We build floor-care machines for one of the big appliance brands, and they want a new top model from us: a robot that vacuums and wet-mops, plus a dock that empties it, refills it and washes the mop, so the owner only steps in about once a week. They sell it as premium and it has to look it. But their buyer reopens our price every year, so I want a product whose cost we can keep taking down at 300,000 a year.

The robot has to get under furniture with 105 mm of clearance and through a 420 mm gap between chair legs. Keep it under 6 kg, moving at 0.3 m/s or better. It needs 20 kPa of suction, 30 minutes with everything flat out and a full charge in 4 hours, and it has to find its way in the dark. The mop must not spread dirt from one room to the next. It should press on the floor with at least 10 N, wet the floor to within 10 mm of the skirting on at least one side, and stay 10 mm clear of rugs. Owners change the cloth and pull hair off the brush without tools.

The dock gets a floor space 480 wide and 450 deep, plug and cord aside, is at most 520 high when closed, and stays under 12 kg. It runs from one 230 V socket, rated 1,000 W, on the brand's standard cord with a C13 connector. It needs at least 3.5 L of clean water, room for as much dirty, and 2 L of dust. The mop gets washed with water at 50 °C or more, then dried. There's water next to mains in there, so it must pass IEC 60335, and a spilled tank must never reach the electrics.

The designer's answer:

Three demands pull against each other: 105 mm of headroom, 10 N on the mop and 6 kg. I settle the outline first. A round body 364 mm across turns on the spot. With side-brush bristles standing 6 mm out on each flank it measures 377 mm, inside the 420 mm gap.

Height decides the lidar. On the lid at 93 mm, a unit 15 mm tall ends at 108 mm, which is already too high. I sink it into the tail, where it looks out through a slot 90 mm wide, and the robot stays at 95 mm. The price is a view of only about 115° to the rear. Two cameras in the nose, with lamps behind a light bar, cover the way ahead.

**A mop that cleans itself**

Two spinning pads are the cheap answer, but they carry their dirt until the next wash. A single roller can be rinsed on the move. With a 13 mm radius and the cloth squashed by 1 mm, though, it touches the floor over only 2·√(2·13·1) = 10 mm. I choose an endless cloth belt over two rollers 33 mm apart, which lies flat over those 33 mm. Sixteen nozzles wet its top run. At the front a rib wrings it against the driven roller into a trough, and an air pump draws the dirty water away.

Two springs press the mop down: 0.23 N/mm × 12.5 mm = 2.9 N each. With roughly 0.6 kg of hood, rollers and motor, that makes about 12 N. Floor and pressure-plate friction of some 11 N at 10.5 mm needs 0.12 N m, before wringing. The worm gearmotor is rated 0.35 N m.

A fixed mop can't reach the skirting. At its place the round body is only 165 mm from the centre line, and the hood's end takes 7 mm more, so the cloth would stop at least 24 mm short. So the mop rides on two rods and slides 44 mm to the robot's right. The rack gives 0.15 N m / 10 mm = 15 N against about 6 N of drag. A crank of 7.5 mm throw raises the mop 12 mm over rugs and sinks it 3 mm onto the dock's washboard. At mid-stroke it lifts about 14 N, or 0.10 N m of the 0.15 N m available. Slide, lift and the carpet cover at the brush mouth share one gearmotor type and one clamp, which helps in price talks.

**Staying on three wheels**

The mop pushes up with 12 N, 84 mm behind the axle, while battery, fan and motors sit ahead of it. Together they tip the nose down with 1.25 N m. Moving the battery aft would cure most of that, but between caster and rim only about 32 mm of depth is left, and the pack needs 41 mm. So I put twelve steel plates under and between the water tanks: 0.98 kg at 140 mm gives 1.35 N m. With dry tanks that leaves 0.1 N m, less than 1 N on the caster, which needs a test. It is dead weight, and the 6 kg limit allows it. In a hard stop the nose still dips about 2°, onto two small rollers.

Each drive wheel has four spur stages of 12 to 34 teeth, 64:1, inside a trailing arm. A 5 W motor at 6,500 rpm gives 7.3 mN m, so about 0.38 N m at the wheel after losses. I rate it at 0.25 N m. Two wheels then push with 2 × 0.25 / 0.036 = 14 N, against about 6 N of mop drag on hard floor, or some 5 N of rolling on carpet with the mop raised. The last gear is sintered steel because its flat carries the stall torque; the others are acetal.

The brush roller is held at one end only, by two ball bearings, and its core tapers 1.6° so that hair works toward the free end. An 18 W motor through 7.5:1 gives 1,400 rpm and 0.1 N m, or 5 N at the vanes. The side brushes run at 200 rpm through 42:1, rated 0.05 N m where the motor can give about 0.07 N m.

**Water above mains**

Tanks beside the bay would be slabs (480 − 379 − 14) / 2 = 43.5 mm wide, awkward to carry full and to scrub. I stand them side by side on top, lifted out by bail handles. That puts water over the mains parts. So the top plate is a tray that sheds into a closed tank well, and the well drains by hose into the wash basin below. Base, liner, shell, front wall and silencer are V0 grade. The tank well and bag box above the mains parts are plain ABS, which the safety test has to settle. Both must change to the liner's V0 grade, which costs more per kilo.

The robot reverses in between guide rollers and fenders, with 2 to 3 mm of play a side. A tapered pin then catches its back up to 3.6 mm off centre, before the water nozzles enter. A 650 W blower draws the bin empty through the brush mouth into a bag. Ten jets wash the mop, and a fan heater dries it.

**Making 300,000**

At this volume almost every housing is injection moulded: walls of about 2 mm on the robot and mostly 3 to 3.5 mm on the dock, with about 0.5° of draft or more. Arms, frames and carriage are glass-filled nylon; most outer shells are ABS or PC-ABS. The wheel arms and frames are handed and need two tools each, while hubs, gears and arm covers serve both sides. Gaskets are die-cut, ballast plates blanked, charge contacts made in a progressive die. Motors, fan, lidar, cameras, pumps, heaters, valves and battery are bought.

The chassis takes mop and caster from below, then drives, tanks and main board from above, and then the top shell with its leads in loops. Bin, lid, battery, side brushes and mop cassette follow. Leads also loop at the wheel pivots, the floating brush unit and the mop slide. The dock builds upward. Its front wall goes on late, so hoses are joined through the open front. No press force may cross a bearing's balls: the first bearing goes onto the axle by its inner ring, that group into the housing by the outer ring, and the second bearing goes on by both.

For service, the brush guard unlatches by finger. The mop cassette slides out sideways once two catches are pinched, and the belt with its cloth slips off over the small end cap.

**Check against the brief**

- **Robot size and mass:** met, at 95 mm high, 377 mm over the bristles and 5.0 kg.
- **Speed:** met; 100 rpm on a 36 mm radius is 0.38 m/s, against 0.3 m/s.
- **Suction:** the fan is rated 22 kPa; the value at the brush is to be tested.
- **Run time:** to be tested; 6.4 Ah / 9.7 A is 40 minutes, but the motors' own losses come on top.
- **Charge:** 6.4 Ah / 2 A is 3.2 h plus the taper, so 4 h is to be tested.
- **Finding its way in the dark:** to be tested.
- **Mop force and cleanliness:** about 12 N by estimate; both to be tested.
- **Skirting:** to be tested, and on the right side only; with the hood touching the wall, the cloth ends 6.7 mm from it, which leaves about 3 mm for steering.
- **Rugs:** to be tested; 12 mm of lift lets the wheels sink only 2 mm into the pile.
- **Tool-free cloth and hair:** met for the cloth and the brush roller; a side brush comes off with one screw.
- **Dock size and mass:** met with the lid shut, at 430 × 403 × 461 mm within 480 × 450 × 520 mm, and 10.8 kg of the 12 kg. The fully raised lid needs about 840 mm of height and leans some 60 mm behind the dock's back, past the 450 mm. Its stop must move from 100° to 95°: 386 · sin 5° + 7 − 12 = 29 mm behind the back, or 432 mm in all.
- **Tanks and dust:** met, with about 4.2 L usable in each tank for the 3.5 L asked, and a 2.5 L bag for 2 L. Whether they last a week is to be tested.
- **Wash water:** 1,000 W into 5 g/s gives 48 K, so about 63 °C from a 15 °C tank. Once the 24 V supply has taken its 65 W and losses, about 920 W is left for the heater, which still gives 44 K, or 59 °C; losses and drying are to be tested.
- **Supply:** 230 V and the C13 cord are met. The 1,000 W is missed: the heater takes all of it, and the 24 V supply can add 65 W and its losses. The heater must be throttled or made smaller.
- **IEC 60335 and spills:** to be tested. A large spill overfills the basin, which holds about 0.3 L, and runs down the ramp onto the floor. That is still its safest way out, since a closed drain would leave it standing on push-in plugs above the mains. The basin's rim lies 36 − 21 = 15 mm below the dryer; a spilled full tank must also be seen to miss the dust port, which leads to the blower. The port lies downhill of the basin, inside a foam frame only 6 mm high; if water gets past that, the ramp needs a gutter round it.
- **Cost:** not costed. 152 screws are the first place I'd look.
- **Premium look:** front frame and camera bezel have a chrome finish; whether that is enough is for the buyer to say, from a sample.

Other weak spots are mine too. The robot's own tanks hold only about 0.11 L each, so it returns often for water. At the 0.8 N m wheel peak, the last acetal pinion carries 67 N, about 67 MPa at the tooth root, which is acetal's yield. That pinion must become steel, or the motor's current limit must come down, and then it needs a life test. Some plugs on the boards are alike and can be swapped, so their leads need marking. Marking won't keep a mains plug out of a 24 V socket on the dock board, so these plugs need keyed housings, at the price of more part numbers.

Not yet in the model that follows:

- **Holding up its release:** keyed plugs, V0 for well and bag box, the weaker heater, the lid's stop, and the steel pinion or lower current limit at the wheels.

design.py (build123d, millimetres) builds the pieces and their assembly, and ends with product, the parts list, where each made piece names the folder of its shop programs. Its other words: bodies: what moves as one, the first standing still; joins: how the copies of a body hold; joints: a tree, each at 0 in the pose drawn; stops: copies that meet at the end of a range; couples: gears, screws, belts and cables; followers: pushed along until they touch; springs: their two ends; cables: drawn only; order: each copy with the way it comes from, and how far; show: about six seconds of the product at work; bends: pressed aside as the other moves; yearly: how many are made in a year; spec: the ratings, loads, sizes and flows of such a product; drives: what moves each axis; tools: tool points with their payload. Part 1 of 6:

FILE: design.py
"""Robot vacuum with a track mop, parked in its service dock."""

import functools
import math

from build123d import *


# ---- Mouldings and screws ----
DRAFT = 0.6
WALL = 2
DOCK_WALL, PLATE_T = 3.5, 3
CUT, KEEP = Mode.SUBTRACT, Mode.INTERSECT
SIDES = (1, -1)
ORIGIN = [(0, 0)]
GRIP, PIN_GRIP = 0.08, 0.02  # interference of a push fit, and of a steel pin in nylon
BOND = 0.06  # play of a glued seat
RUN = 0.25  # play of a moulded running fit
SMALL = dict(boss=4.8, pilot=1.7, clear=2.5, depth=6)  # tapping screw 2.2
MEDIUM = dict(boss=6, pilot=2.3, clear=3.2, depth=9)  # tapping screw 2.9
LARGE = dict(boss=7.4, pilot=2.7, clear=3.9, depth=11.5)  # tapping screw 3.5

# ---- Robot body: z = 0 is the floor under its centre, the nose points to -y ----
BODY_R, REAR_Y, HEIGHT = 182, 169, 95
UNDER_Z, RIM_Z, SHOULDER_Z, DECK_Z, LID_Z = 15, 24, 74, 87, 93
FLOOR_Z, CHAMFER = UNDER_Z + WALL, 30
LID_R, DECK_R, BUMPER_IN_R = 163, 162, 167
DISC_D, DISC_RING_D, DISC_HOLE_D = 85, 58, 78
FACET_ANGLE, FACET_Z, FACET_TOP, FACET_FLARE = 32.5, 36, 83, 8
LID_RINGS = [44.5 + 1.5 * k for k in range(8)]  # fine grooves round the disc
BUMPER_END_Y, BUMPER_TRAVEL = -2, 3
SETBACK = BUMPER_TRAVEL - 0.4  # the bumper's stroke: the chassis's nose stays so far behind it
TAB_Z = 81.7
BUMPER_TABS = [(s * x, y) for s in SIDES for x, y in ((100, -119), (149, -44))]
BUMPER_SPRING_X, BUMPER_SPRING_Y, BUMPER_SPRING_Z, BUMPER_SPRING_L = 55, -155, 82.9, 14
BUMPER_SENSOR = (122, -90)
SHELL_SCREWS = [(150, -25), (-150, -25), (100, 106), (-100, 106), (35, -146)]
SHELL_SEAT_Z = 83.5
HOSE_D, SPIGOT_D, SPIGOT_L = 5, 3.9, 7  # silicone hose 5 x 3 and its spigots
EYE_Z, EYE_X, EYE_D = 60.5, 34, 13
WINDOW_W, WINDOW_H, WINDOW_R = 95, 30, 177.4
LIGHT_W, LIGHT_H, LIGHT_Y = 39, 4, 1
CAMERA_BOARD_Y, CAMERA_SCREW_X, CAMERA_SCREW_Y, CAMERA_SOCKET = 163.6, 24.5, 3.5, (-14, -1)
PANEL_W, PANEL_TOP = 100, 84  # rear panel
CONTACT_X, CONTACT_Z, PORT_X, PORT_Z, BEACON_Z = 38, 45, 13, 53, 39
PILOT_D, PILOT_L, VALVE_D = 8, 14, 8  # the dock's centring pin and the robot's two ports
CONTACT_W, CONTACT_H, CONTACT_T, CONTACT_PAD, CONTACT_LEG, CONTACT_LEG_W = 12, 10, 0.4, 9.2, 4.8, 4
CLIFF_SENSORS = [(28, -164, 0), (-28, -164, 0), (160, -43, 90), (-160, -43, 90)]
CARPET_SENSOR, WALL_SENSOR, SPEAKER = (-10, -164.5), (-167, 18), (60, 17.5)
NOSE_X, NOSE_PIN_Y, NOSE_Z, NOSE_R, NOSE_W, NOSE_PIN_L, KEEL_Y = 60, -121, 9, 5, 8, 14, (-156, -100)  # two rollers in ramped keels
POWER_SWITCH, SWITCH_TRAVEL = (112, -30), 3  # under the lid

# ---- Gears, axles and motors ----
MODULE, PINION_Z, WHEEL_Z, SHIFT = 0.7, 12, 34, 0.35
CENTRES = MODULE * (PINION_Z + WHEEL_Z) / 2
PIN_D, SMALL_SHAFT, LARGE_SHAFT = 2, (2, 1.7), (2.3, 2)  # diameter and flat: RK-370 and FF-130, RS-385
AXLE_D, AXLE_FLAT, AXLE_L, AXLE_SEAT, OUTPUT_W, AXLE_THREAD, AXLE_HOLE = 6, 5, 35, 8.8, 4.3, 5, 7
ROLLER_AXLE_L, STEEL_GRIP = 45, 0.03
BEARING_D, BEARING_W, BEARING_SPAN = 13, 5, 17.5  # ball bearing 686
MICRO_W, MICRO_H, MICRO_L, MICRO_SHAFT = 12, 10, 24, 9.5  # gearmotor GA12-N20
CLAMP_X, CLAMP_Y = 9, 18.5
RACK_MODULE, RACK_PINION_Z = 1, 20
RACK_R = RACK_MODULE * RACK_PINION_Z / 2

# ---- Wheel modules ----
TRACK, WHEEL_Y, WHEEL_R, WHEEL_W, HUB_R = 254, -6, 36, 17.6, 32
ARM_L = 4 * CENTRES
PIVOT_Y, PIVOT_Z, TRUNNION_D = WHEEL_Y - ARM_L, WHEEL_R, 8
ARM_X, ARM_DEPTH, ARM_R, SLEEVE_D, ARM_DROP = 98, 17.2, 15.4, 29.2, 32
ARM_SCREWS = [(x, s * 16.6) for x in (24, 56) for s in SIDES]
ARM_GEARS = [(CENTRES, 8.7, 2), (2 * CENTRES, 4.7, -0.5), (3 * CENTRES, 0.7, -2.5)]  # place, foot of gear, foot of pin
AXLE_Z = 0.7
WELL = (91.5, 141, -89, 33)
FRAME_ROOF_Z = 55
FRAME_SCREWS = [(135, -95), (147, 10), (85.5, 18)]
SPRING_Z, SPRING_L, LUG_W, EYE_W = 63, 66, 6.5, 3.2  # the spring's hooks are 6 inside
SPRING_X = ARM_X + EYE_W / 2

# ---- Side brushes ----
BRUSH_AT = [(108, -109.5, 215), (-108, -109.5, -35)]
FINE_MODULE, FINE_PINION_Z, FINE_WHEEL_Z, FINE_OUTPUT_Z = 0.5, 9, 54, 63
BRUSH_GEAR_X = FINE_MODULE * (FINE_PINION_Z + FINE_OUTPUT_Z) / 2
BRUSH_MOTOR_ANGLE = 135
BRUSH_MOTOR = tuple(Vector(BRUSH_GEAR_X, 0) + Vector(FINE_MODULE * (FINE_PINION_Z + FINE_WHEEL_Z) / 2, 0).rotate(Axis.Z, BRUSH_MOTOR_ANGLE))[:2]
BRUSH_CASE_H, BRUSH_EARS = 11, [(24, 19), (17, -20.5)]
BRUSH_HUB_Z, BRUSH_HUB_R, BRUSH_PIVOT, BRUSH_ARM_L, BRUSH_SWING, BRUSH_V = 9, 12, 7.4, 22, 30, 80
TUFT_L = 51  # the tips pass the body's flank by 6

# ---- Roller unit ----
ROLLER_Y, ROLLER_R, ROLLER_L, ROLLER_END_X, ROLLER_SEAT = -28, 19, 129, 66, 16
VANE_TIPS = (ROLLER_R + 0.8, ROLLER_R + 0.5)  # at the driven and the free end: they beat the floor
TROUGH = (-84, 70)
TROUGH_R, TROUGH_Z, FLOAT = 22.5, 6, 6.5
FLOAT_L = math.hypot(ROLLER_Y - PIVOT_Y, PIVOT_Z - ROLLER_R)
FLOAT_ANGLE = math.degrees(math.atan2(PIVOT_Z - ROLLER_R, ROLLER_Y - PIVOT_Y))
ROLLER_WHEEL_Z, ROLLER_PINION_Z = 50, 19
ROLLER_GEAR_X = MODULE * (ROLLER_PINION_Z + WHEEL_Z) / 2
ROLLER_MOTOR_X = ROLLER_GEAR_X + MODULE * (PINION_Z + ROLLER_WHEEL_Z) / 2
CASE_DEPTH, ROLLER_AXLE_Z = 12, 6.5
CASE_MOUNTS = [(-11, -24.5), (36, 17.5)]
SKID_Y, SKID_ANGLE = -75.5, 30
CASE_SCREWS = [(-16.2, 0), (5, -18.6), (56.5, 0)]
FLOAT_RESTS = [(5, -1), (30, -1)]
GUARD_HOOKS, GUARD_LATCHES, HOOK_W, SILL_Z, LATCH_Y = (-65, -11, 43), (-78, 50), 8, 8.5, -4.7
MOUTH, LIP_X, LIP_Z, LIP_T = (TROUGH[0] + 4, TROUGH[1] - 3, -43.3, -11), (-64, 65.5), (0.5, 7.3), 0.8
DUCT, DUCT_ROOF_Z = (-68, -18, 5, 20), 32
COVER_Y, COVER_X, COVER_W, COVER_TRAVEL = -53, -37, 30, 5
COVER_PINION_Y = COVER_Y - 1.5 - RACK_R
COVER_FLAG_X, BEAM, FLAG_T = -66, 7.5, 1.6  # BEAM: from the foot of a slotted optical switch

# ---- Bin, fan, battery and main board ----
BIN, BIN_Z, BIN_TOP = (-72, 72, -71.5, 27.5), 53.2, 84
BIN_WELL_Z, OUTLET = 50, (-64, -20)
FAN, FAN_D, FAN_H = (-42, -119), 62, 29
WELL_SCREWS, DUCT_SCREWS = [(82, 27), (-82, 27)], [(-73, -85), (-11.5, -85), (-72, -148), (-11.5, -151)]
BAY, BAY_TOP, COVER_LAP = (-5, 75.7, -158.2, -85), 61.4, 1.2
PACK, PACK_PAD_T = (75.2, 67.6, 41), 2  # eight 18650 cells, 74 x 65.3 x 37, in a sleeve and under their protection board
BATTERY_SCREWS = [(10, -160.7), (55, -82.5)]
BOARD, BOARD_Z, BOARD_T = (-88, 88, -150, -92), 67, 1.6
BOARD_SCREWS = [(x, y) for x in (-56, 4, 64) for y in (-136, -105)]
SOCKETS = {"right wheel": (-78, -96.5, 0), "fan": (-60, -96.5, 0), "roller": (-46.5, -96.5, 0), "fluids": (-30.5, -96.5, 0), "lid": (-12.5, -96.5, 0), "rear": (4, -96.5, 0),
           "mop": (22, -96.5, 0), "battery": (40, -97.5, 0), "charge": (57, -96.5, 0), "left wheel": (78, -96.5, 0), "left brush": (83.5, -106, 90), "left sensors": (83.5, -120, 90),
           "right brush": (-83.5, -106, 90), "right sensors": (-83.5, -119, 90), "speaker": (-56, -145, 0), "cameras": (6, -145.5, 0),
           "power switch": (65.5, -96.5, 0), "cover": (21, -145.5, 0), "mop ends": (7, -115, 0)}  # x, y, turn
VISION, VISION_SIZE, SINK_H, SINK_FINS = (-26, -131), (40, 30, 3), 13, 9

# ---- Mop ----
MOP_Y, MOP_W, DRIVE_Y, IDLER_Y, MOP_ROLLER_R, BELT_T, BACKING_T = 74, 266, -13, 20, 10, 3, 1
MOP_CENTRES, MOP_MIDDLE = IDLER_Y - DRIVE_Y, (IDLER_Y + DRIVE_Y) / 2
MOP_Z = MOP_ROLLER_R + BELT_T
MOP_SLIDE, MOP_LIFT, MOP_SINK, IDLER_TRAVEL = 44, 12, 3, 4
THROW = (MOP_LIFT + MOP_SINK) / 2
CRANK_TURN = math.degrees(math.acos(1 - MOP_SINK / THROW))  # from bottom dead centre, with the belt at floor level
TUNNEL_W, TUNNEL_Z = 78, 62
ROOF_Z = TUNNEL_Z + WALL
HOOD_L, HOOD_W, HOOD_Z = 279, 74, 33
HOOD_TOP = HOOD_Z + WALL
CAP_T, SPINE_Y, CATCH_X, PEG_Y, PEG_D = 6, 1.5, 5, 11, 5
CAP_SCREWS = [(SPINE_Y, s * 5.6) for s in SIDES]
POST_X, POST_TOP, MOP_SPRING_X, MOP_SPRING_L = 32, 63, 50, 24
CARRIAGE_L, CARRIAGE_Z, ROD_D, ROD_Y, ROD_Z, ROD_L = 124, 48, 5, 24, 54, 182
KEEPER_X, KEEPER_SCREW_Y = (CARRIAGE_L / 2 + 5, -CARRIAGE_L / 2 - MOP_SLIDE - 5), 10
SLIDE_PINION_X, RACK_Y = -42, 14
NOZZLES, NOZZLE_PITCH, NOZZLE_Y, ROW_PITCH, SCRAPER_Y, BARB_X = 16, 16, 10, 4, -31.2, 122
BELT_MOTOR_FEET, COUPLING, JOURNAL_D = [(133, DRIVE_Y - 9.5), (133, DRIVE_Y + 4)], 6, 12
LEDGE_Y, LEDGE_Z = 33.2, 14
PUMP_Y, PUMP_X, PUMP_EAR = 48, (-106, -36, 34), 29
TANK_Y, TANK_TOP, TANK_SCREW, OVERFLOW = (118, 160), 70, (75, 109), (-122, 96)
# Battery, fan and motors lie ahead of the axle, and the floor pushes the mop up with 12 N at 84 behind it: together 1.25 N m nose down.
# 0.98 kg of plates at 140 behind the axle gives 1.35 N m and the water 0.15 more, which keeps the caster down; a hard stop dips the nose 2 degrees onto its rollers.
WEIGHT_Y, WEIGHT_T, SIDE_PLATES, CENTRE_PLATES = 116, 4, 3, 6
SIDE_WEIGHT_SCREWS, CENTRE_WEIGHT_SCREWS = [(39, 128), (88, 132)], [(17, 136), (-17, 136)]
TANK_Z = FLOOR_Z + SIDE_PLATES * WEIGHT_T
CENTRE_TOP = TANK_Z + CENTRE_PLATES * WEIGHT_T
TANK_BARBS, FLOAT_SWITCH, DIP_L = [(45, 124), (62, 124), (92, 124)], (75, 142), 37
TANK_NECK, NECK_D, NECK_TOP, TANK_BARB_L = (44, 141.5), 20, 85.5, 5.5
CASTER_Y, CASTER_TRAIL, CASTER_R, CASTER_TOP = 140, 10, 11, 40
LIDAR_Z, LIDAR_SCREWS = 70, [(14, 111), (-14, 111), (0, 101)]

# ---- Dock ----
DOCK_W, DOCK_D, DOCK_H = 430, 402, 461
PROUD = 1.5  # the silver front stands this far out from the body
FRONT_R, CORNER_R, REAR_R = 520, 85, 45
DOCK_DRAFT = 0.52
FOOT_Z, SEAM_Z, SEAM_Y, FASCIA_Z, SHELL_Z, LID_EDGE_R, LID_INSET = 0.8, 36, -112, 158, 447, 8, 3.2
PARK_X, PARK_Y, PARK_Z, PARK_TILT, PARK_RUN = 4.5, -14, 20.5, 2, 390
# y, centre x, half width, floor, ceiling, corner radius
BAY_ROWS = [(-203, -4, 219, 3.2, 155.5, 50), (-106, PARK_X, 189.5, 12.5, 137, 38), (-62, PARK_X, 189.5, 18.5, 137, 38),
            (85, PARK_X, 189.5, 23.6, 137, 38), (160, PARK_X, 100, 26.2, 137, 38)]
BAY_REAR_Y, CEILING_Z = BAY_ROWS[-1][0], BAY_ROWS[-1][4] + DOCK_WALL
LANE_W, LANE_FRONT, LANE_REAR, LANE_RIBS, LANE_PITCH = 57, (-200, 9.5), (-70, 16), 7, 13
LANE_LIP, LANE_BEVEL = 5.5, 22  # the lanes begin with a bevel of so many degrees
FRAME_RIM, STRIP_H = 6.5, 7
LAMP_Z, LAMP_SIZE = FASCIA_Z + FRAME_RIM + STRIP_H / 2, (40, 5)
PANEL_MAGNETS = [(s * 124, z) for s in SIDES for z in (190, 415)]
FRONT_STEP, LAP_STEP, LAP_Y, TONGUE_H = 4, 7.7, -126, 4  # the front wall laps over the shell's flanks
WALL_SCREWS = [(s * 32, 166) for s in SIDES]
PANEL_PEGS = [(s * 90, 190) for s in SIDES]
GUIDE_Y, GUIDE_TOP, GUIDE_STEP, GUIDE_PROUD, GUIDE_ROLLER = (-99, -10), 85, 52, 5.5, (3, -88)
GUIDE_SCREWS = [(8.6, -62), (8.6, -20)]
BASIN, BASIN_Z = (-138, 147, 22, 102), 8
DUST_PORT, DUST_RISER, DUST_D = (-55, 60, -52, -32), (169, 150), 28
DUST_COVER_SCREWS = [(-67, -42), (25, -71), (25, -13), (169, -71), (169, 176)]
DRYER, DRAIN = (-105, 178), (118, 176)
HOSE_ENDS = [DRAIN, (DRAIN[0], DRAIN[1] - 14), (DRAIN[0] + 14, DRAIN[1] - 14)]  # drain, the robot's waste, the tank well's overflow
PROBE, PROBE_Z, CLIP_D, CLIP_Z = (DRAIN[0] + 14, DRAIN[1]), 16, 8, 32  # the probe trips 5 under the basin's rim
SPRAY_D, SPRAY_WALL, SPRAY_R, JET_D, SPRAY_Z = 6, 0.5, 15, 1, 11.6
SPRAY_PATH = [(-115, 159, 48), (-115, 159, SPRAY_Z), (-115, 42, SPRAY_Z), (141, 42, SPRAY_Z)]
JETS = [(SPRAY_PATH[1][0], 64)] + [(-90 + 28 * k, SPRAY_PATH[2][1]) for k in range(9)]
LINER_SCREWS = [(PARK_X + s * 199, y) for s in SIDES for y in (5, 75)] + [(PARK_X + s * 35, 170) for s in SIDES]
FEET = [(s * x, y) for s in SIDES for x, y in ((196, -92), (156, 186), (114, -170))]
SERVICE_W, SERVICE_H, SERVICE_D = 108, 36, 14
TANK_WELL, TANK_WELL_Z, PLATE_Z = (-198, 198, -10, 180), 262, 444
DOCK_TANK, DOCK_TANK_X, DOCK_TANK_Y, DOCK_TANK_Z = (184, 175, 170), 96.5, 85, 273
TANK_SEAL, HANDLE_T, HANDLE_L = 1.4, 8, 68
LEVEL_X, LEVELS = 130, (148, 20)  # floats of the dirty and the clean tank, above their floors
LEGS = [(s * x, y) for s in SIDES for x, y in ((140, 20), (60, 140))]
PLATE_SCREWS = [(s * 198, -60) for s in SIDES] + [(s * 120, -167) for s in SIDES]
HINGE_X, HINGE_Y, HINGE_Z, HINGE_W, LID_OPEN = 150, 189.5, 453.8, 19.5, 100
HINGE_PIN_L, HINGE_EAR_W, HINGE_EAR_R, HINGE_GRIP = 30, 5, 5.4, 0.04
BAG_BOX, BAG_FRONT, BAG_BACK, BAG_INLET = (-95, 95, 317, 431), 173, 22, (-56, 390)  # x and z of its mouth, depths ahead of the centre, y and z of its spigot
BAG_BOX_Z, BAG_RIB_H, COLLAR_H = BAG_BOX[2], 5, 46
DOOR = (BAG_BOX[1] - BAG_BOX[0] - 2 * PLATE_T, BAG_BOX[3] - BAG_BOX[2] - 2 * PLATE_T, (BAG_BOX[2] + BAG_BOX[3]) / 2)
DOOR_MAGNETS = [(s * 104, t * 30) for s in SIDES for t in SIDES]
BAG_SCREWS = [(s * 75, y) for s in SIDES for y in (-145, -45)]
BLOWER, BLOWER_D, BLOWER_H, SILENCER_D = (-12, -82), 125, 115, 140
UNIT_Z = CEILING_Z + 12
DOCK_UNITS = dict(supply=(-125, -50, 90, 52), clean=(-100, 60, 0, 42), waste=(100, 60, 0, 42), heater=(0, 100, 0, 58),
                  valve=(0, 25, 0, 29), silencer=(*BLOWER, 0, 78))  # x, y, turn, ear
DOCK_BOARD, DOCK_BOARD_SIZE = (120, -48), (84, 104)
DOCK_BOARD_SCREWS = [(s * 38, y) for s in SIDES for y in (48, -8)] + [(38, -48)]
DOCK_SOCKETS = {"mains": (-34, -44), "supply feed": (-22, -44), "heater": (-10, -44), "blower": (4, -44), "dryer": (27, -44),
                "supply": (-24, 47), "pumps": (-7, 47), "panel": (12, 47), "lamp": (27, 47), "dirty level": (35, 9), "clean level": (15, 9), "basin level": (25, 9)}
INLET_X, INLET_Z, INLET_CUT = -60, 118, (27.5, 31)  # panel cut-out of a fused IEC C14 inlet


# ======== Sketches ========
def rect(x0, x1, y0, y1, r=0, less=0):
    """A rectangle between those edges, set in by less, with corner radius r."""
    w, h = abs(x1 - x0) - 2 * less, abs(y1 - y0) - 2 * less
    with BuildSketch() as sketch:
        with Locations(((x0 + x1) / 2, (y0 + y1) / 2)):
            RectangleRounded(w, h, max(r - less, 0.8)) if r else Rectangle(w, h)
    return sketch.sketch


def pads(points, w, h, r=0):
    """Equal rectangles about the points."""
    with BuildSketch() as sketch:
        with Locations(*points):
            RectangleRounded(w, h, r) if r else Rectangle(w, h)
    return sketch.sketch


def discs(points, d):
    with BuildSketch() as sketch:
        with Locations(*points):
            Circle(d / 2)
    return sketch.sketch


def outline(*corners):
    """A polygon; a corner (x, y, r) is rounded."""
    with BuildSketch() as sketch:
        with BuildLine():
            Polyline(*[c[:2] for c in corners], close=True)
        make_face()
        for x, y, r in (c for c in corners if len(c) == 3):
            fillet(sketch.vertices().sort_by_distance((x, y))[0], r)
    return sketch.sketch


def lobes(*circles):
    """Circles (x, y, r) in a row, joined by their tangents."""
    with BuildSketch() as sketch:
        for (xa, ya, ra), (xb, yb, rb) in zip(circles, circles[1:]):
            a, b = Vector(xa, ya), Vector(xb, yb)
            turn = math.degrees(math.acos((ra - rb) / (b - a).length))
            left, right = ((b - a).normalized().rotate(Axis.Z, s * turn) for s in SIDES)
            with BuildLine():
                Line(a + right * ra, b + right * rb)
                ThreePointArc(b + right * rb, b + (b - a).normalized() * rb, b + left * rb)
                Line(b + left * rb, a + left * ra)
                ThreePointArc(a + left * ra, a - (b - a).normalized() * ra, a + right * ra)
            make_face()
    return sketch.sketch


def flatted(d, across):
    """A round with one flat, on its +y side."""
    return discs(ORIGIN, d) & rect(-d, d, -d, across - d / 2)


def hexagon(across_flats):
    with BuildSketch() as sketch:
        RegularPolygon(across_flats / 2, 6, major_radius=False)
    return sketch.sketch


def polar(r, angle):
    return (r * math.cos(math.radians(angle)), r * math.sin(math.radians(angle)))


@functools.cache
def spur(module, teeth, shift=0):
    """A 20 degree spur gear with moulding backlash; one tooth points along +x."""
    pitch, angle = module * teeth / 2, math.radians(20)
    base, tip, root = pitch * math.cos(angle), pitch + module * (0.95 + shift), pitch - module * (1.25 - shift)
    involute = lambda a: math.tan(a) - a
    half = lambda r: math.degrees((math.pi / 2 + 2 * shift * math.tan(angle) - 0.08) / teeth + involute(angle) - involute(math.acos(min(base / r, 1))))
    middle, step = (max(base, root) + tip) / 2, 360 / teeth
    with BuildSketch() as sketch:
        with BuildLine():
            for k in range(teeth):
                rise, fall = ([polar(r, k * step + s * half(r)) for r in (root, middle, tip)] for s in (-1, 1))
                ThreePointArc(*rise)
                Line(rise[2], fall[2])
                ThreePointArc(*fall[::-1])
                Line(fall[0], polar(root, (k + 1) * step - half(root)))
        make_face()
    return sketch.sketch


def rack(first, last, back):
    """Rack teeth on the pitch line y = 0, pointing to +y, with a gap at x = 0."""
    m, lean, corners = RACK_MODULE, math.tan(math.radians(20)), []
    for k in range(first, last):
        x, half = (k + 0.5) * math.pi * m, math.pi * m / 4 - 0.05
        corners += [(x - half - 1.25 * m * lean, -1.25 * m), (x - half + m * lean, m), (x + half - m * lean, m), (x + half + 1.25 * m * lean, -1.25 * m)]
    return outline((corners[0][0] + 0.1, -back), (corners[-1][0] - 0.1, -back), *corners[::-1])


# ======== Features ========
def drafted(sketch, z0, z1, angle=DRAFT):
    """The sketch drawn from z0 to z1, narrowing on the way."""
    way, solids = Vector(0, 0, math.copysign(1, z1 - z0)), []
    for face in sketch.faces():
        with BuildPart() as part:
            extrude(Pos(0, 0, z0) * face, abs(z1 - z0), dir=way)
            if angle:
                flanks = [f for f in part.faces() if f.bounding_box().size.Z > abs(z1 - z0) / 2]
                draft(flanks, Plane((0, 0, z0), z_dir=way), angle)
        solids += part.solids()
    return Part(solids)


def prism(sketch, z0, z1, mode=Mode.ADD, angle=DRAFT):
    add(drafted(sketch, z0, z1, angle), mode=mode)


def straight(sketch, z0, z1, mode=Mode.ADD):
    prism(sketch, z0, z1, mode, 0)


def block(x0, x1, y0, y1, z0, z1, r=0, mode=Mode.ADD):
    prism(rect(x0, x1, y0, y1, r), z0, z1, mode)


def post(points, d, z0, z1, mode=Mode.ADD):
    prism(discs(points, d), z0, z1, mode)


def bore(points, d, z0, z1):
    straight(discs(points, d), z0, z1, CUT)


def fence(outer, inner, z0, z1):
    """A free-standing wall between two outlines, drafted on both faces."""
    prism(outer - inner, z0, z1)


def nest(outer, inner, z0, z1):
    """A low straight rim that grips a bought part."""
    straight(outer - inner, z0, z1)


def pilots(points, z0, z1, screw=MEDIUM):
    post(points, screw["pilot"] + 0.06, z0, z1, CUT)


def socket(d, across_flat, mouth, z0, z1, grip=GRIP):
    """A seat for a flatted shaft from z0 to z1, tight by grip, behind a lead-in that starts at mouth."""
    prism(flatted(d + 0.3, across_flat + 0.3), mouth, z0, CUT, 2)
    straight(flatted(d - grip, across_flat - grip), z0, z1, CUT)


def boss(points, z0, z1, screw=MEDIUM, depth=None):
    """Screw bosses from z0 to z1, with their pilot holes."""
    post(points, screw["boss"] + 0.02 * abs(z1 - z0), z0, z1)
    pilots(points, z1, z1 - math.copysign(depth or min(screw["depth"], abs(z1 - z0) + 0.6), z1 - z0), screw)


def tower(points, z0, z1, d=8.4):
    """Tall bosses on a floor whose underside is z0, cored from below."""
    post(points, d, z0 + 1, z1)
    post(points, d - 3.4, z0, z1 - MEDIUM["depth"], CUT)
    pilots(points, z1, z1 - MEDIUM["depth"])


def across(sketch, x0, x1):
    """A (y, z) sketch drawn along x."""
    return Plane.YZ.location * drafted(sketch, x0, x1, 0)


def along(sketch, y0, y1, angle=0):
    """An (x, z) sketch drawn from y0 to y1."""
    return Plane.XZ.location * drafted(sketch, -y0, -y1, angle)


def turned(*corners):
    """An (r, z) profile turned about z."""
    with BuildPart() as part:
        revolve(Plane.XZ * outline(*corners), Axis.Z)
    return part.part


def mirrored(shape, plane=Plane.YZ):
    with BuildPart() as part:
        add(shape.mirror(plane))
    return part.part


def barb(points, d, z0, z1, floor=WALL):
    """Spigots of diameter d with a ridge behind their lead-in, bored through the floor that they stand on."""
    way, r = math.copysign(1, z1 - z0), d / 2
    with Locations(*points):
        add(turned((0, z0), (r, z0), (r - 0.05, z1 - 3 * way), (r + 0.12, z1 - 2.4 * way), (r - 0.2, z1), (0, z1)))
    post(points, d - (2 if d > SPIGOT_D else 1.9), z0 - floor * way, z1, CUT)


def catch_pads(rim, half, width, drop, reach):
    """Two pads on the outside of a vessel, whose walls lie at y = +-half on the frame rim; its lid hooks under them."""
    add(rim * drafted(pads([(0, s * half) for s in SIDES], width, 2 * reach), 0, -drop))


def hook_windows(rim, half, width, drop, reach, ramp=0):
    """The way of the cores that form the hooks' shoulders."""
    spare, back = (drop + PLATE_T) * math.tan(math.radians(DRAFT)), half + reach + 0.1 + ramp / 4
    return rim * drafted(rect(-width / 2, width / 2, half - 0.5, back, less=-spare) + rect(-width / 2, width / 2, 0.5 - half, -back, less=-spare), PLATE_T, -drop - 0.1 - ramp)


def hooks(rim, half, width, drop, reach, arm, plate, ramp=0):
    """Two arms that hang from a lid, with shoulders under the pads and a lead-in. A ramp on the shoulders lets a pull open them."""
    face, tip = half + reach, half - 0.1
    for s in SIDES:
        root = rect(-width, width, s * (face - 0.05), s * (face + arm))
        add(rim * (drafted(root, 0, -drop - 4 - ramp) + drafted(rect(-width, width, s * (half - 1), s * (face + arm)), 0, plate, 0)))
    add(hook_windows(rim, half, width, drop, reach, ramp), mode=CUT)
    for s in SIDES:
        shoulder = [(face + 0.4, -drop - 0.1 + 0.4 * ramp), (tip, -drop - 0.1 - ramp), (tip, -drop - 0.6 - ramp), (face + 0.4, -drop - 4 - ramp)]
        add(rim * across(outline(*[(s * y, z) for y, z in shoulder]), 0.3 - width / 2, width / 2 - 0.3))


def frame(origin, x_dir, z_dir):
    return Plane(origin, x_dir, z_dir).location


def flat(place, points):
    """Where points of a placed sketch lie in plan."""
    return [tuple((place * Pos(*p)).position)[:2] for p in points]


def both(points):
    return [(s * x, y) for s in SIDES for x, y in points]


def shifted(points, dx=0, dy=0):
    return [(x + dx, y + dy) for x, y in points]


# ======== Where the sub-assemblies sit in the robot ========
FLIP = Rot(180, 0, 0)
PARKED = Pos(PARK_X, PARK_Y, PARK_Z) * Rot(PARK_TILT, 0, 0)
ARMS = [frame((s * ARM_X, PIVOT_Y, PIVOT_Z), (0, 1, 0), (s, 0, 0)) for s in SIDES]
BRUSHES = [Pos(x, y, FLOOR_Z) * Rot(0, 0, turn) for x, y, turn in BRUSH_AT]
GEARBOX = frame((TROUGH[1], ROLLER_Y, ROLLER_R), (0, *polar(1, 180 - FLOAT_ANGLE)), (1, 0, 0))
MOP = Pos(0, MOP_Y, 0)
FACE = frame((0, 0, EYE_Z), (1, 0, 0), (0, -1, 0))
BACK = frame((0, REAR_Y, 0), (-1, 0, 0), (0, 1, 0))
# gearmotors: the origin is on the front face, z is the shaft and y points up
COVER_MOTOR = frame((COVER_X + 4, COVER_PINION_Y, ROLLER_R + WALL + MICRO_H / 2), (0, -1, 0), (-1, 0, 0))
LIFT_MOTOR = frame((0, 0, CARRIAGE_Z + WALL + MICRO_H / 2), (0, 1, 0), (1, 0, 0))
SLIDE_MOTOR = frame((SLIDE_PINION_X, MOP_Y + RACK_Y + 5.5, ROOF_Z + MICRO_H / 2), (1, 0, 0), (0, -1, 0))
CLAMP_SEATS = [(s * CLAMP_X, 0, -CLAMP_Y) for s in SIDES]
# end switches: the origin is under the foot, z points along the forks and x along the beam
COVER_SWITCH = frame((COVER_FLAG_X, COVER_Y - 15, ROLLER_R + WALL + 3), (1, 0, 0), (0, 1, 0))
LIFT_SWITCH = frame((-POST_X - 10, -14, CARRIAGE_Z + WALL + 3), (0, 1, 0), (1, 0, 0))
SLIDE_SWITCH = frame((POST_X + 10, -15, CARRIAGE_Z + WALL), (0, 1, 0), (0, 0, 1))
COVER_BEAM, LIFT_BEAM, SLIDE_BEAM = ((place * Pos(0, 0, BEAM)).position for place in (COVER_SWITCH, LIFT_SWITCH, SLIDE_SWITCH))


def motor_seat(place, tail=True):
    """Two bosses and locating ribs round a micro gearmotor that lies on a plate."""
    z = place.position.Z - MICRO_H / 2
    for x0, x1, y0, y1 in [(6, 7.6, 1, 20), (-6, -7.6, 1, 20)] + tail * [(-5, 5, MICRO_L, MICRO_L + 1.5)]:
        (xa, ya), (xb, yb) = flat(place, [(x0, 0, -y0), (x1, 0, -y1)])
        straight(rect(xa, xb, ya, yb), z, z + 3)
    boss(flat(place, CLAMP_SEATS), z, z + MICRO_H, SMALL, 9)


def switch_seat(place, z):
    """A rim on the plate z that locates the foot of a slotted switch, which lies there on its side."""
    (xa, ya), (xb, yb), (xc, yc), (xd, yd) = flat(place, [(-7.2, 0, -1.3), (7.2, 0, 4), (-6 - BOND / 2, 0, -BOND / 2), (6 + BOND / 2, 0, 5)])
    nest(rect(xa, xb, ya, yb), rect(xc, xd, yc, yd), z, z + 1.2)


# ======== Gears and axles ========
def motor_pinion(d, across_flat):
    with BuildPart() as part:
        straight(spur(MODULE, PINION_Z, SHIFT), 0, 4.2)
        straight(flatted(d - GRIP, across_flat - GRIP), 0, 4.2, CUT)
    return part.part


def make_motor_pinion():
    return motor_pinion(*SMALL_SHAFT)


def make_roller_pinion():
    return motor_pinion(*LARGE_SHAFT)


def cluster(pinion, wheel, pinion_w, wheel_w, recess_d):
    """A compound gear on a 2 mm pin: the pinion below, the wheel with a thinned web above."""
    with BuildPart() as part:
        straight(pinion, 0, pinion_w)
        straight(wheel, pinion_w, pinion_w + wheel_w)
        prism(discs(ORIGIN, recess_d) - discs(ORIGIN, 5), pinion_w + wheel_w, pinion_w + 1.8, CUT, 3)
        bore(ORIGIN, PIN_D + 0.1, 0, pinion_w + wheel_w)
    return part.part


def make_arm_gear():
    return cluster(spur(MODULE, PINION_Z, SHIFT), spur(MODULE, WHEEL_Z, -SHIFT), 4.5, 3.5, 17.5)


def make_roller_gear():
    with BuildPart() as part:
        add(cluster(spur(MODULE, ROLLER_PINION_Z, SHIFT), spur(MODULE, ROLLER_WHEEL_Z, -SHIFT), 4.6, 3.5, 28))
        prism(discs(ORIGIN, 8.6) - discs(ORIGIN, 5), 0, 4.4, CUT, 2)
    return part.part


def make_output_gear():
    """Sintered: its flat carries the stall torque."""
    with BuildPart() as part:
        straight(spur(MODULE, WHEEL_Z, -SHIFT), 0, OUTPUT_W)
        straight(flatted(AXLE_D - STEEL_GRIP, AXLE_FLAT - STEEL_GRIP), 0, OUTPUT_W, CUT)
    return part.part


def stub_axle(length):
    """A flat at each end, and the bearings between them."""
    with BuildPart() as part:
        straight(discs(ORIGIN, AXLE_D), 0, length)
        chamfer(part.edges().filter_by(GeomType.CIRCLE), 0.4)
        for z0, z1 in ((0, OUTPUT_W), (AXLE_SEAT + BEARING_SPAN, length)):
            straight(rect(-3, 3, AXLE_FLAT - AXLE_D / 2, 4), z0, z1, CUT)
    return part.part


def make_axle():
    """A wheel's axle, with M2.5 in its outer end."""
    thread, hole = AXLE_L - AXLE_THREAD, AXLE_L - AXLE_HOLE
    with BuildPart() as part:
        add(stub_axle(AXLE_L))
        add(turned((0, AXLE_L), (1.25, AXLE_L), (1.25, thread), (1.025, thread), (1.025, hole), (0, hole - 0.6)), mode=CUT)
    return part.part


def make_roller_axle():
    return stub_axle(ROLLER_AXLE_L)


def bearing_seats(x, z0, z1):
    """Two seats for 686 bearings, each behind a lead-in, with a shoulder between them."""
    way = math.copysign(1, z1 - z0)
    prism(discs([(x, 0)], 11.8), z0, z1, CUT, 1)
    for mouth, inward in ((z0, way), (z1, -way)):
        prism(discs([(x, 0)], BEARING_D + 0.2), mouth, mouth + inward * 2.6, CUT, 2.4)
        bore([(x, 0)], BEARING_D - 0.03, mouth, mouth + inward * BEARING_W)


def make_rack_pinion():
    """Its hub takes the whole flat of the gearmotor's shaft."""
    hub = MICRO_SHAFT - 1.5
    with BuildPart() as part:
        straight(spur(RACK_MODULE, RACK_PINION_Z), 0, 5)
        prism(discs(ORIGIN, 13.5) - discs(ORIGIN, 7), 5, 2, CUT, 3)
        post(ORIGIN, 7, 5, hub)
        straight(flatted(3 - GRIP, 2.5 - GRIP), 0, hub, CUT)
    return part.part


def make_motor_clamp():
    with BuildPart() as part:
        straight(pads(ORIGIN, 2 * CLAMP_X + 7, 9, 3), 0, WALL)
        bore(both([(CLAMP_X, 0)]), SMALL["clear"], 0, WALL)
    return part.part


# ======== Wheel module: the arm lies along x, and z points outboard ========
def arm_outline(less=0):
    return lobes((0, 0, ARM_R - less), (ARM_L, 0, ARM_R - less))


@functools.cache
def make_left_arm():
    top, seat = ARM_DEPTH + WALL, AXLE_Z + AXLE_SEAT
    with BuildPart() as part:
        prism(arm_outline(), 0, top)
        post(ARM_SCREWS, SMALL["boss"], 0, 7)
        prism(outline((-4.5, 10), (7, 10), (3, 31, 2), (-4.5, 31, 2)), 0, LUG_W)  # spring lug
        prism(rect(-2.5, 2, ARM_R + 1.5, 23.6), LUG_W, 2, CUT)
        prism(rect(-6, 8, 25.2, 33), LUG_W, EYE_W, CUT)  # thin at the eye, so that the hook goes through
        post(ORIGIN, SLEEVE_D, top, 45)  # motor sleeve, the outer trunnion
        post(ORIGIN, SLEEVE_D - 3.6, 45, top, CUT)
        prism(arm_outline(WALL), 0, ARM_DEPTH, CUT)
        post([(ARM_L, 0)], 17.2, ARM_DEPTH, seat)
        post([(ARM_L, 0)], 17.2, top, seat + BEARING_SPAN)
        bearing_seats(ARM_L, seat, seat + BEARING_SPAN)
        post([(CENTRES, 0)], 5, ARM_DEPTH, top + 2)
        for x, foot, pin in ARM_GEARS:
            post([(x, 0)], 5, ARM_DEPTH, foot + 8.2)
            bore([(x, 0)], PIN_D - PIN_GRIP, foot + 8.2, pin + 18)
        bore(ORIGIN, 6.6, ARM_DEPTH, top)
        bore([(0, s * 8.5) for s in SIDES], 3.2, ARM_DEPTH, top)
        bore(ARM_SCREWS, SMALL["pilot"], 0, 7)
        bore([(0, SPRING_Z - PIVOT_Z)], 2.4, 0, EYE_W)
    return part.part


def make_right_arm():
    return mirrored(make_left_arm(), Plane.XZ)


def make_arm_cover():
    with BuildPart() as part:
        straight(arm_outline() + discs(ARM_SCREWS, SMALL["boss"]), 0, -WALL)
        nest(arm_outline(WALL + 0.1), arm_outline(WALL + 1.1), 0, 0.5)
        post(ORIGIN, TRUNNION_D, -WALL, -8)
        post(ORIGIN, 4, -8, -WALL, CUT)
        post([(3 * CENTRES, 0)], 5, -WALL, -3.6)
        post(ORIGIN, 3.6, 0, 12.2)  # keeps the motor's pinion on its shaft
        for x, foot, pin in ARM_GEARS:
            post([(x, 0)], 5, 0, foot - 0.2)
            bore([(x, 0)], PIN_D + 0.05, foot - 0.2, pin - 0.1)
        bore(ARM_SCREWS, SMALL["clear"], -WALL, 0)
    return part.part


HUB_Z = TRACK / 2 - ARM_X  # middle of the wheel, on the arm's z


@functools.cache
def make_wheel_hub():
    half, nose, end = WHEEL_W / 2, AXLE_Z + AXLE_SEAT + BEARING_SPAN - HUB_Z, AXLE_Z + AXLE_L - HUB_Z
    with BuildPart() as part:
        post(ORIGIN, 2 * HUB_R, -half, half)
        post(ORIGIN, 2 * HUB_R - 2 * WALL, -half, end - 1, CUT)
        prism(discs(ORIGIN, 2 * HUB_R - 5), half, end + 1, CUT, 10)
        add(turned((0, nose), (4, nose), (5.2, nose + 1.2), (5.4, end), (0, end)))
        with PolarLocations(0, 6):
            add(drafted(rect(4.5, HUB_R - 1, -0.7, 0.7), end, nose + 1.5))
        with PolarLocations(HUB_R, 12):
            add(drafted(discs(ORIGIN, 2), -half, half - 3))  # keys for the tread
        socket(AXLE_D, AXLE_FLAT, nose, nose + 2, end)
        bore(ORIGIN, 2.7, nose, half)
    return part.part


def make_tyre():
    half = WHEEL_W / 2
    with BuildPart() as part:
        for side in SIDES:
            post(ORIGIN, 2 * WHEEL_R - 3.6, 0, side * half)
            with PolarLocations(0, 20, 4.5 + side * 4.5):
                add(drafted(discs(ORIGIN, 2 * WHEEL_R) & rect(HUB_R + 1, WHEEL_R + 1, -3.2, 3.2), 0, side * half))
        post(ORIGIN, 2 * HUB_R, -half, half, CUT)
        with PolarLocations(HUB_R, 12):
            add(drafted(discs(ORIGIN, 2), -half, half - 3), mode=CUT)
    return part.part


def float_saddle():
    """Outline of the small box beside the wheel well that bears the roller unit's trunnion."""
    return rect(85, WELL[0] + 1, PIVOT_Y - 7.5, PIVOT_Y + 7.5) - rect(87.6, WELL[0] + 2, PIVOT_Y - 5.5, PIVOT_Y + 5.5)


def trunnion_bores():
    return [across(discs([(PIVOT_Y, PIVOT_Z)], TRUNNION_D + RUN), 84, WELL[0] + 4),
            across(discs([(PIVOT_Y, PIVOT_Z)], SLEEVE_D - 0.4 + RUN), WELL[1] - 4, WELL[1] + 1)]


LUG_SLOT = (ARM_X - 0.8, ARM_X + 7.3, PIVOT_Y - 5.3, PIVOT_Y + 17.6)
DROP_SWITCH = (SPRING_X + 0.6, PIVOT_Y - 10.5)
SPRING_Y = PIVOT_Y + 4.55
SPRING_POST = Pos(SPRING_X, SPRING_Y + SPRING_L)


def nose_window():
    """The way of the core that forms the nose of the spring's post."""
    return SPRING_POST * drafted(rect(-1.4, 1.4, 2.8, 4.4), FRAME_ROOF_Z, SPRING_Z + 1)


@functools.cache
def make_left_wheel_frame():
    roof, hump = FRAME_ROOF_Z + WALL, (ARM_X + 17, WELL[1], WHEEL_Y - WHEEL_R - 3, WELL[3])
    with BuildPart() as part:
        prism(rect(*WELL, 4), PIVOT_Z, roof)
        prism(rect(*hump, 4), PIVOT_Z, 2 * WHEEL_R + 4)
        for x, y in FRAME_SCREWS:
            straight(lobes((x, y, 4), (min(max(x, WELL[0] + 4), WELL[1] - 4), max(y, WELL[2] + 4), 3.9)), PIVOT_Z, PIVOT_Z + WALL)
        prism(float_saddle(), PIVOT_Z, PIVOT_Z + 8)
        prism(rect(*WELL, 4, WALL), PIVOT_Z, FRAME_ROOF_Z, CUT)
        prism(rect(*hump, 4, WALL), PIVOT_Z, 2 * WHEEL_R + 2, CUT)
        prism(SPRING_POST * rect(-1.8, 1.8, 0, 3), roof, SPRING_Z + 3.5)  # the spring's hook goes over this post, and lies under its nose
        prism(SPRING_POST * (rect(-3.4, 3.4, 0.1, 10) - rect(-1.2, 1.2, 3, 11)), roof, SPRING_Z - 1.5)
        add(nose_window(), mode=CUT)
        straight(SPRING_POST * rect(-1.2, 1.2, 2.5, 4.1), SPRING_Z + 1, SPRING_Z + 3.5)
        nest(pads([DROP_SWITCH], 16, 9), pads([DROP_SWITCH], 13 + BOND, 6 + BOND), roof, roof + 2.5)
        straight(rect(*LUG_SLOT), FRAME_ROOF_Z, roof, CUT)
        add(trunnion_bores(), mode=CUT)
        bore(FRAME_SCREWS, MEDIUM["clear"], PIVOT_Z, PIVOT_Z + WALL)
    return part.part


def make_right_wheel_frame():
    return mirrored(make_left_wheel_frame())


# ======== Side brush: z = 0 is the top of the chassis floor ========
def brush_outline(less=0):
    return lobes((0, 0, 18.7 - less), (BRUSH_GEAR_X, 0, 16.4 - less))


def brush_flange():
    return brush_outline() + lobes((BRUSH_GEAR_X, 0, 6), (*BRUSH_EARS[0], 3.2)) + lobes((6, 0, 6), (*BRUSH_EARS[1], 3.2))


def make_brush_case():
    with BuildPart() as part:
        prism(brush_outline(0.1), BRUSH_CASE_H - WALL, 0, angle=1)
        prism(brush_flange(), BRUSH_CASE_H, BRUSH_CASE_H - WALL, angle=1)
        prism(brush_outline(1.7), BRUSH_CASE_H, 1.6, CUT)
        prism(discs(ORIGIN, 11), 0, -1.4, angle=2)
        prism(discs(ORIGIN, 11), 1.6, 2.3, angle=2)
        post(ORIGIN, 7 + RUN, 2.3, -1.4, CUT)
        straight(discs([(BRUSH_GEAR_X, 0)], 4.5), 1.6, 2.1)
        bore([(BRUSH_GEAR_X, 0)], PIN_D - PIN_GRIP, 0.6, 2.1)
        bore(BRUSH_EARS, SMALL["clear"], 0, BRUSH_CASE_H)
    return part.part


BRUSH_MOTOR_SCREWS = [(BRUSH_MOTOR[0] + s * 6.2, BRUSH_MOTOR[1]) for s in SIDES]


def make_brush_case_lid():
    top = BRUSH_CASE_H + WALL
    with BuildPart() as part:
        straight(brush_flange(), BRUSH_CASE_H, top)
        nest(brush_outline(1.9), brush_outline(2.9), BRUSH_CASE_H, BRUSH_CASE_H - 1)
        post(ORIGIN, 6.4, BRUSH_CASE_H, 5.7)
        bore(ORIGIN, 3 + RUN, 5.7, BRUSH_CASE_H)
        post([(BRUSH_GEAR_X, 0)], 4.6, BRUSH_CASE_H, 8.7)
        bore([(BRUSH_GEAR_X, 0)], PIN_D + 0.05, 8.7, 10.7)
        bore([BRUSH_MOTOR], 6.3, BRUSH_CASE_H, top)
        bore(BRUSH_MOTOR_SCREWS, 2.2, BRUSH_CASE_H, top)
        bore(BRUSH_MOTOR_SCREWS, 4.6, BRUSH_CASE_H - 1, BRUSH_CASE_H)
        bore(BRUSH_EARS, SMALL["clear"], BRUSH_CASE_H, top)
    return part.part


def make_brush_pinion():
    with BuildPart() as part:
        straight(spur(FINE_MODULE, FINE_PINION_Z, SHIFT), 0, 4)
        straight(flatted(*(size - GRIP / 2 for size in SMALL_SHAFT)), 0, 4, CUT)
    return part.part


def make_brush_gear():
    return cluster(spur(FINE_MODULE, FINE_PINION_Z, SHIFT), spur(FINE_MODULE, FINE_WHEEL_Z, -SHIFT), 3.7, 2.5, 22)


def make_brush_spindle():
    hub_top, end = BRUSH_HUB_Z + 5.5 - FLOOR_Z, BRUSH_HUB_Z - FLOOR_Z
    with BuildPart() as part:
        straight(spur(FINE_MODULE, FINE_OUTPUT_Z, -SHIFT), 2.5, 5.5)
        prism(discs(ORIGIN, 26) - discs(ORIGIN, 6.4), 5.5, 4.3, CUT, 3)
        post(ORIGIN, 3, 5.5, 9.5)
        post(ORIGIN, 7, 2.5, hub_top)
        prism(pads(ORIGIN, 4.6, 4.6, 0.8), hub_top, end)
        pilots(ORIGIN, end, 3.5, SMALL)
    return part.part


def make_felt_seal():
    with BuildPart() as part:
        nest(discs(ORIGIN, 11), discs(ORIGIN, 7), 0, 1)
    return part.part


def tuft_socket(x):
    return across(discs([(0, 1.85)], 2 + BOND), x - 7, x + 1)


def make_brush_hub():
    """The fixed bristle arm points along +x; the hinged one leaves through a notch, whose edges are its stops."""
    with BuildPart() as part:
        post(ORIGIN, 2 * BRUSH_HUB_R, 0, 5.5)
        block(9, BRUSH_PIVOT + BRUSH_ARM_L, -2, 2, 0, 3.9)
        post(ORIGIN, 2 * BRUSH_HUB_R - 3, 0, 3.9, CUT)
        pivot = Rot(0, 0, BRUSH_V) * Pos(BRUSH_PIVOT, 0)
        reach = 2.05 / math.sin(math.radians(BRUSH_SWING))
        straight(pivot * outline((-reach, 0), (14 - reach, 14 * math.tan(math.radians(BRUSH_SWING))), (14 - reach, -14 * math.tan(math.radians(BRUSH_SWING)))), 0, 3.9, CUT)
        post(ORIGIN, 8, 3.9, 0)
        post([polar(BRUSH_PIVOT, BRUSH_V)], 2.4, 3.9, 0)
        prism(pads(ORIGIN, 4.7, 4.7, 0.8), 5.5, 0, CUT)
        add(tuft_socket(BRUSH_PIVOT + BRUSH_ARM_L), mode=CUT)
    return part.part


def make_brush_arm():
    with BuildPart() as part:
        prism(discs(ORIGIN, 5.4) + rect(0, BRUSH_ARM_L, -2, 2), 0.1, 3.7)
        post(ORIGIN, 2.4 + RUN, 3.7, 0.1, CUT)
        add(tuft_socket(BRUSH_ARM_L), mode=CUT)
    return part.part


def make_brush_cap():
    """A flat cone that slides over an edge; the screw's head is sunk in it."""
    with BuildPart() as part:
        add(turned((0, 0), (BRUSH_HUB_R, 0), (BRUSH_HUB_R - 0.1, -0.9), (4.5, -3.3), (0, -3.3)))
        post(ORIGIN, 4.8, -3.3, -1.5, CUT)
        bore(ORIGIN, SMALL["clear"], -1.5, 0)
    return part.part

# ======== Roller unit ========
def case_outline(less=0):
    return lobes((0, 0, 15 - less), (ROLLER_GEAR_X, 0, 20.6 - less), (ROLLER_MOTOR_X, 0, 15 - less))


def make_roller_gear_case():
    seat = ROLLER_AXLE_Z - AXLE_SEAT
    with BuildPart() as part:
        prism(case_outline(), 0, CASE_DEPTH)
        for mount in CASE_MOUNTS:
            straight(lobes((ROLLER_GEAR_X / 2, 0, 9), (*mount, 3.2)), 0, WALL)
        post(CASE_MOUNTS, SMALL["boss"], 0, 6)
        post(CASE_SCREWS, SMALL["boss"] + 0.3, 0, CASE_DEPTH)
        prism(case_outline(WALL), CASE_DEPTH, WALL, CUT)
        post(ORIGIN, 17.2, 0, seat - BEARING_SPAN)
        prism(discs(ORIGIN, BEARING_D + 2), WALL, seat, CUT, 8)
        bearing_seats(0, seat, seat - BEARING_SPAN)
        post([(ROLLER_GEAR_X, 0)], 5, 0, -WALL)  # dowel
        straight(discs([(ROLLER_GEAR_X, 0)], 4.6), WALL, WALL + 0.3)
        bore([(ROLLER_GEAR_X, 0)], PIN_D - PIN_GRIP, -1, WALL + 0.3)
        bore([(ROLLER_MOTOR_X, 0)], 10.2, 0, WALL)
        bore([(ROLLER_MOTOR_X, s * 8) for s in SIDES], 2.7, 0, WALL)
        bore(CASE_MOUNTS, SMALL["pilot"], 0, 6)
        pilots(CASE_SCREWS, CASE_DEPTH, 1.5, SMALL)
    return part.part


def make_roller_gear_cover():
    top = CASE_DEPTH + WALL
    with BuildPart() as part:
        straight(case_outline() + discs(CASE_SCREWS, SMALL["boss"] + 0.3), CASE_DEPTH, top)
        nest(case_outline(WALL + 0.15), case_outline(WALL + 1.15), CASE_DEPTH, CASE_DEPTH - 1)
        post([(FLOAT_L, 0)], TRUNNION_D, top, top + 5)
        post([(FLOAT_L, 0)], 4, top + 5, top, CUT)
        post([(ROLLER_GEAR_X, 0)], 5, top, top + 2)
        straight(discs([(ROLLER_GEAR_X, 0)], 4.6), CASE_DEPTH, 10.7)
        bore([(ROLLER_GEAR_X, 0)], PIN_D + 0.05, 10.7, 15.1)
        bore(CASE_SCREWS, SMALL["clear"], CASE_DEPTH, top)
    return part.part


CORE_D, CORE_TAPER = 24.5, 1.6
AXLE_TIP = ROLLER_END_X - TROUGH[1] - ROLLER_AXLE_Z + ROLLER_AXLE_L  # on the roller's z
SEAT_MIDDLE = AXLE_TIP - ROLLER_SEAT / 2


def core_cone():
    return drafted(discs(ORIGIN, CORE_D), 0, ROLLER_L, CORE_TAPER)


def make_roller_core():
    """z runs from the driven end to the free end. The open mouth laps the bearing boss as a labyrinth.

    It slides on 16 of the axle's flat and bears on a land at each end of that seat; a magnet and the guard's fin keep it there.
    With the guard off, it is pulled along and tilted out."""
    web = ROLLER_END_X - TROUGH[1] - (ROLLER_AXLE_Z - AXLE_SEAT - BEARING_SPAN)
    with BuildPart() as part:
        add(core_cone())
        prism(discs(ORIGIN, 20.6), 0, web + 1, CUT, CORE_TAPER)
        add(turned((0, web), (4, web), (4.6, web + 1), (0, web + 1)))
        prism(discs(ORIGIN, 14.4), ROLLER_L, AXLE_TIP + 3, CUT, 0.52)
        prism(discs(ORIGIN, 6.3), AXLE_TIP + 3, AXLE_TIP, CUT, 1)
        with PolarLocations(0, 4, 45):
            add(drafted((discs(ORIGIN, 19.4) - discs(ORIGIN, 11)) & outline((0, 0), (12, -8), (12, 8)), web + 1, AXLE_TIP - 1), mode=CUT)
        socket(AXLE_D, AXLE_FLAT, web, AXLE_TIP - ROLLER_SEAT, AXLE_TIP, grip=-0.08)
        for way in SIDES:  # the relief between the lands
            prism(flatted(AXLE_D + 0.19, AXLE_FLAT + 0.19), SEAT_MIDDLE, SEAT_MIDDLE + 6 * way, CUT)
    return part.part


def make_roller_vanes():
    """A rubber sleeve with four twisted vanes."""
    length, twist = ROLLER_L - 1, 30
    root, tip = lambda t: CORE_D / 2 + 0.4 - t * length * math.tan(math.radians(CORE_TAPER)), lambda t: VANE_TIPS[0] + t * (VANE_TIPS[1] - VANE_TIPS[0])
    with BuildPart() as part:
        prism(discs(ORIGIN, CORE_D + 2.6), 0, length, angle=CORE_TAPER)
        with BuildPart(mode=Mode.PRIVATE) as vane:
            loft([Pos(0, 0, length * t) * Rot(0, 0, twist * t) * rect(root(t), tip(t), 0.15 * t - 0.9, 0.9 - 0.15 * t) for t in (k / 3 for k in range(4))])
        with PolarLocations(0, 4):
            add(vane.part)
        add(core_cone(), mode=CUT)
    return part.part


def trough(less):
    """The arch over the roller, set in by less, down to the guard."""
    r, lean = TROUGH_R - less, 0.14 if less else -0.14
    arch = discs([(ROLLER_Y, ROLLER_R)], 2 * r) & rect(ROLLER_Y - r - 1, ROLLER_Y + r + 1, ROLLER_R, ROLLER_R + r + 1)
    skirt = outline((ROLLER_Y - r, ROLLER_R), (ROLLER_Y - r - lean, TROUGH_Z), (ROLLER_Y + r + lean, TROUGH_Z), (ROLLER_Y + r, ROLLER_R))
    ends = rect(TROUGH[0] + less, TROUGH[1] - less, -90, 30)
    if less:
        return across(arch + skirt, -90, 90) & drafted(ends, TROUGH_Z, 50)
    return across(arch + skirt, -90, 90) & (drafted(ends, ROLLER_R, 50) + drafted(ends, ROLLER_R, 0))


def roller_rooms():
    throat = rect(DUCT[0] - 3, DUCT[1] + 3, ROLLER_Y, DUCT[3] + 2, 3)
    return trough(WALL) + drafted(throat, TROUGH_Z, DUCT_ROOF_Z - WALL)


def housing_ports():
    """What the slide at the driven end forms: the pilot for the gear case, its dowel and its two screws."""
    holes = discs(ORIGIN, 17.4) + discs([(ROLLER_GEAR_X, 0)], 5.1) + discs(CASE_MOUNTS, SMALL["clear"])
    return GEARBOX * drafted(holes, -2.4, 20, 0)


def driver_way():
    """Through the right skid, to the front screw of the gear case."""
    return GEARBOX * drafted(discs(CASE_MOUNTS[1:], 5), TROUGH[0] - TROUGH[1] - 1, TROUGH[0] - TROUGH[1] + 3.5, 0)


def hook_slots():
    """Through the front skirt, for the guard's hooks."""
    return along(pads([(x, SILL_Z + 1.5) for x in GUARD_HOOKS], HOOK_W + 0.4, 3), ROLLER_Y - TROUGH_R + WALL + 0.2, ROLLER_Y - TROUGH_R - 0.5)


def make_roller_housing():
    mid, shelf_top = ROLLER_R, ROLLER_R + WALL
    channel = pads([(COVER_X, COVER_Y + 0.5)], COVER_W + 4.4, 6) - rect(COVER_X - COVER_W / 2 + 3, COVER_X + COVER_W / 2 - 3, COVER_Y - 4, COVER_Y + 1)
    tongue = rect(COVER_X - COVER_W / 2, COVER_X + COVER_W / 2, COVER_Y, COVER_Y + WALL, less=-0.15)
    with BuildPart() as part:
        add(trough(0))
        for sketch, top in ((rect(DUCT[0] - 5, DUCT[1] + 5, ROLLER_Y, DUCT[3] + 4, 5), DUCT_ROOF_Z),
                            (rect(TROUGH[1] - WALL, TROUGH[1], ROLLER_Y, -5), 41.5)):
            prism(sketch, mid, top)
            prism(sketch, mid, TROUGH_Z)
        sole, heel = TROUGH_Z - WALL, ROLLER_Y - TROUGH_R - 0.4
        skid = outline((SKID_Y, mid), (SKID_Y, UNDER_Z), (SKID_Y + (UNDER_Z - sole) / math.tan(math.radians(SKID_ANGLE)), sole), (heel, sole), (heel, TROUGH_Z), (-45, TROUGH_Z), (-45, mid))
        for x0, x1 in ((TROUGH[0], TROUGH[0] + 3), (TROUGH[1] - WALL, TROUGH[1])):  # skids lift the unit over a threshold
            add(across(skid, x0 - 1, x1 + 1) & drafted(rect(x0, x1, -90, 0), mid, 0))
        block(TROUGH[0], TROUGH[0] + 3, PIVOT_Y - 6, ROLLER_Y - 8, mid, PIVOT_Z + 5)  # float arm
        add(Plane.YZ.location * drafted(discs([(PIVOT_Y, PIVOT_Z)], TRUNNION_D), TROUGH[0] + 1, TROUGH[0] - 5))
        add(Plane.YZ.location * drafted(discs([(PIVOT_Y, PIVOT_Z)], 4), TROUGH[0] - 5, TROUGH[0], DRAFT), mode=CUT)
        straight(rect(TROUGH[0] + 1, 0, COVER_PINION_Y - 12.5, ROLLER_Y - 15), mid, shelf_top)
        straight(pads(FLOAT_RESTS, 10, 14), mid, shelf_top)  # rests on the chassis
        prism(channel, shelf_top, 36)
        prism(tongue, mid, 37, CUT, -DRAFT)
        straight(rect(COVER_X - 12, COVER_X + 3.5, COVER_PINION_Y - 10.3, COVER_Y + 1), mid, shelf_top, CUT)
        motor_seat(COVER_MOTOR)
        prism(rect(*DUCT, 3, -1.6), DUCT_ROOF_Z, DUCT_ROOF_Z + 4)
        switch_seat(COVER_SWITCH, shelf_top)
        straight(rect(COVER_FLAG_X - 3.3, COVER_FLAG_X + 3.3, COVER_Y - 0.3, COVER_Y + WALL + 0.15) + pads([(COVER_FLAG_X, COVER_Y - 5)], FLAG_T + 0.8, 10.8), mid, shelf_top, CUT)
        prism(pads([(x, LATCH_Y - 1) for x in GUARD_LATCHES], HOOK_W, 2), mid, TROUGH_Z)  # the guard's latches close over these
        add(roller_rooms(), mode=CUT)
        prism(rect(*DUCT, 3), DUCT_ROOF_Z - WALL, DUCT_ROOF_Z + 4, CUT)
        add([housing_ports(), driver_way(), hook_slots()], mode=CUT)
    return part.part


COVER_STOPS = (TROUGH[0] + 11, TROUGH[1] - 19)


def guard_windows():
    """The way of the cores that form the guard's noses and barbs."""
    sole, inside = TROUGH_Z - WALL, ROLLER_Y - TROUGH_R + WALL + 0.2
    noses = drafted(pads([(x, inside - 1.4) for x in GUARD_HOOKS], HOOK_W + 0.3, 3), sole, SILL_Z + 0.1)
    return noses + drafted(pads([(x, LATCH_Y - 0.25) for x in GUARD_LATCHES], HOOK_W - 2, 1.8), sole, ROLLER_R + 0.1)
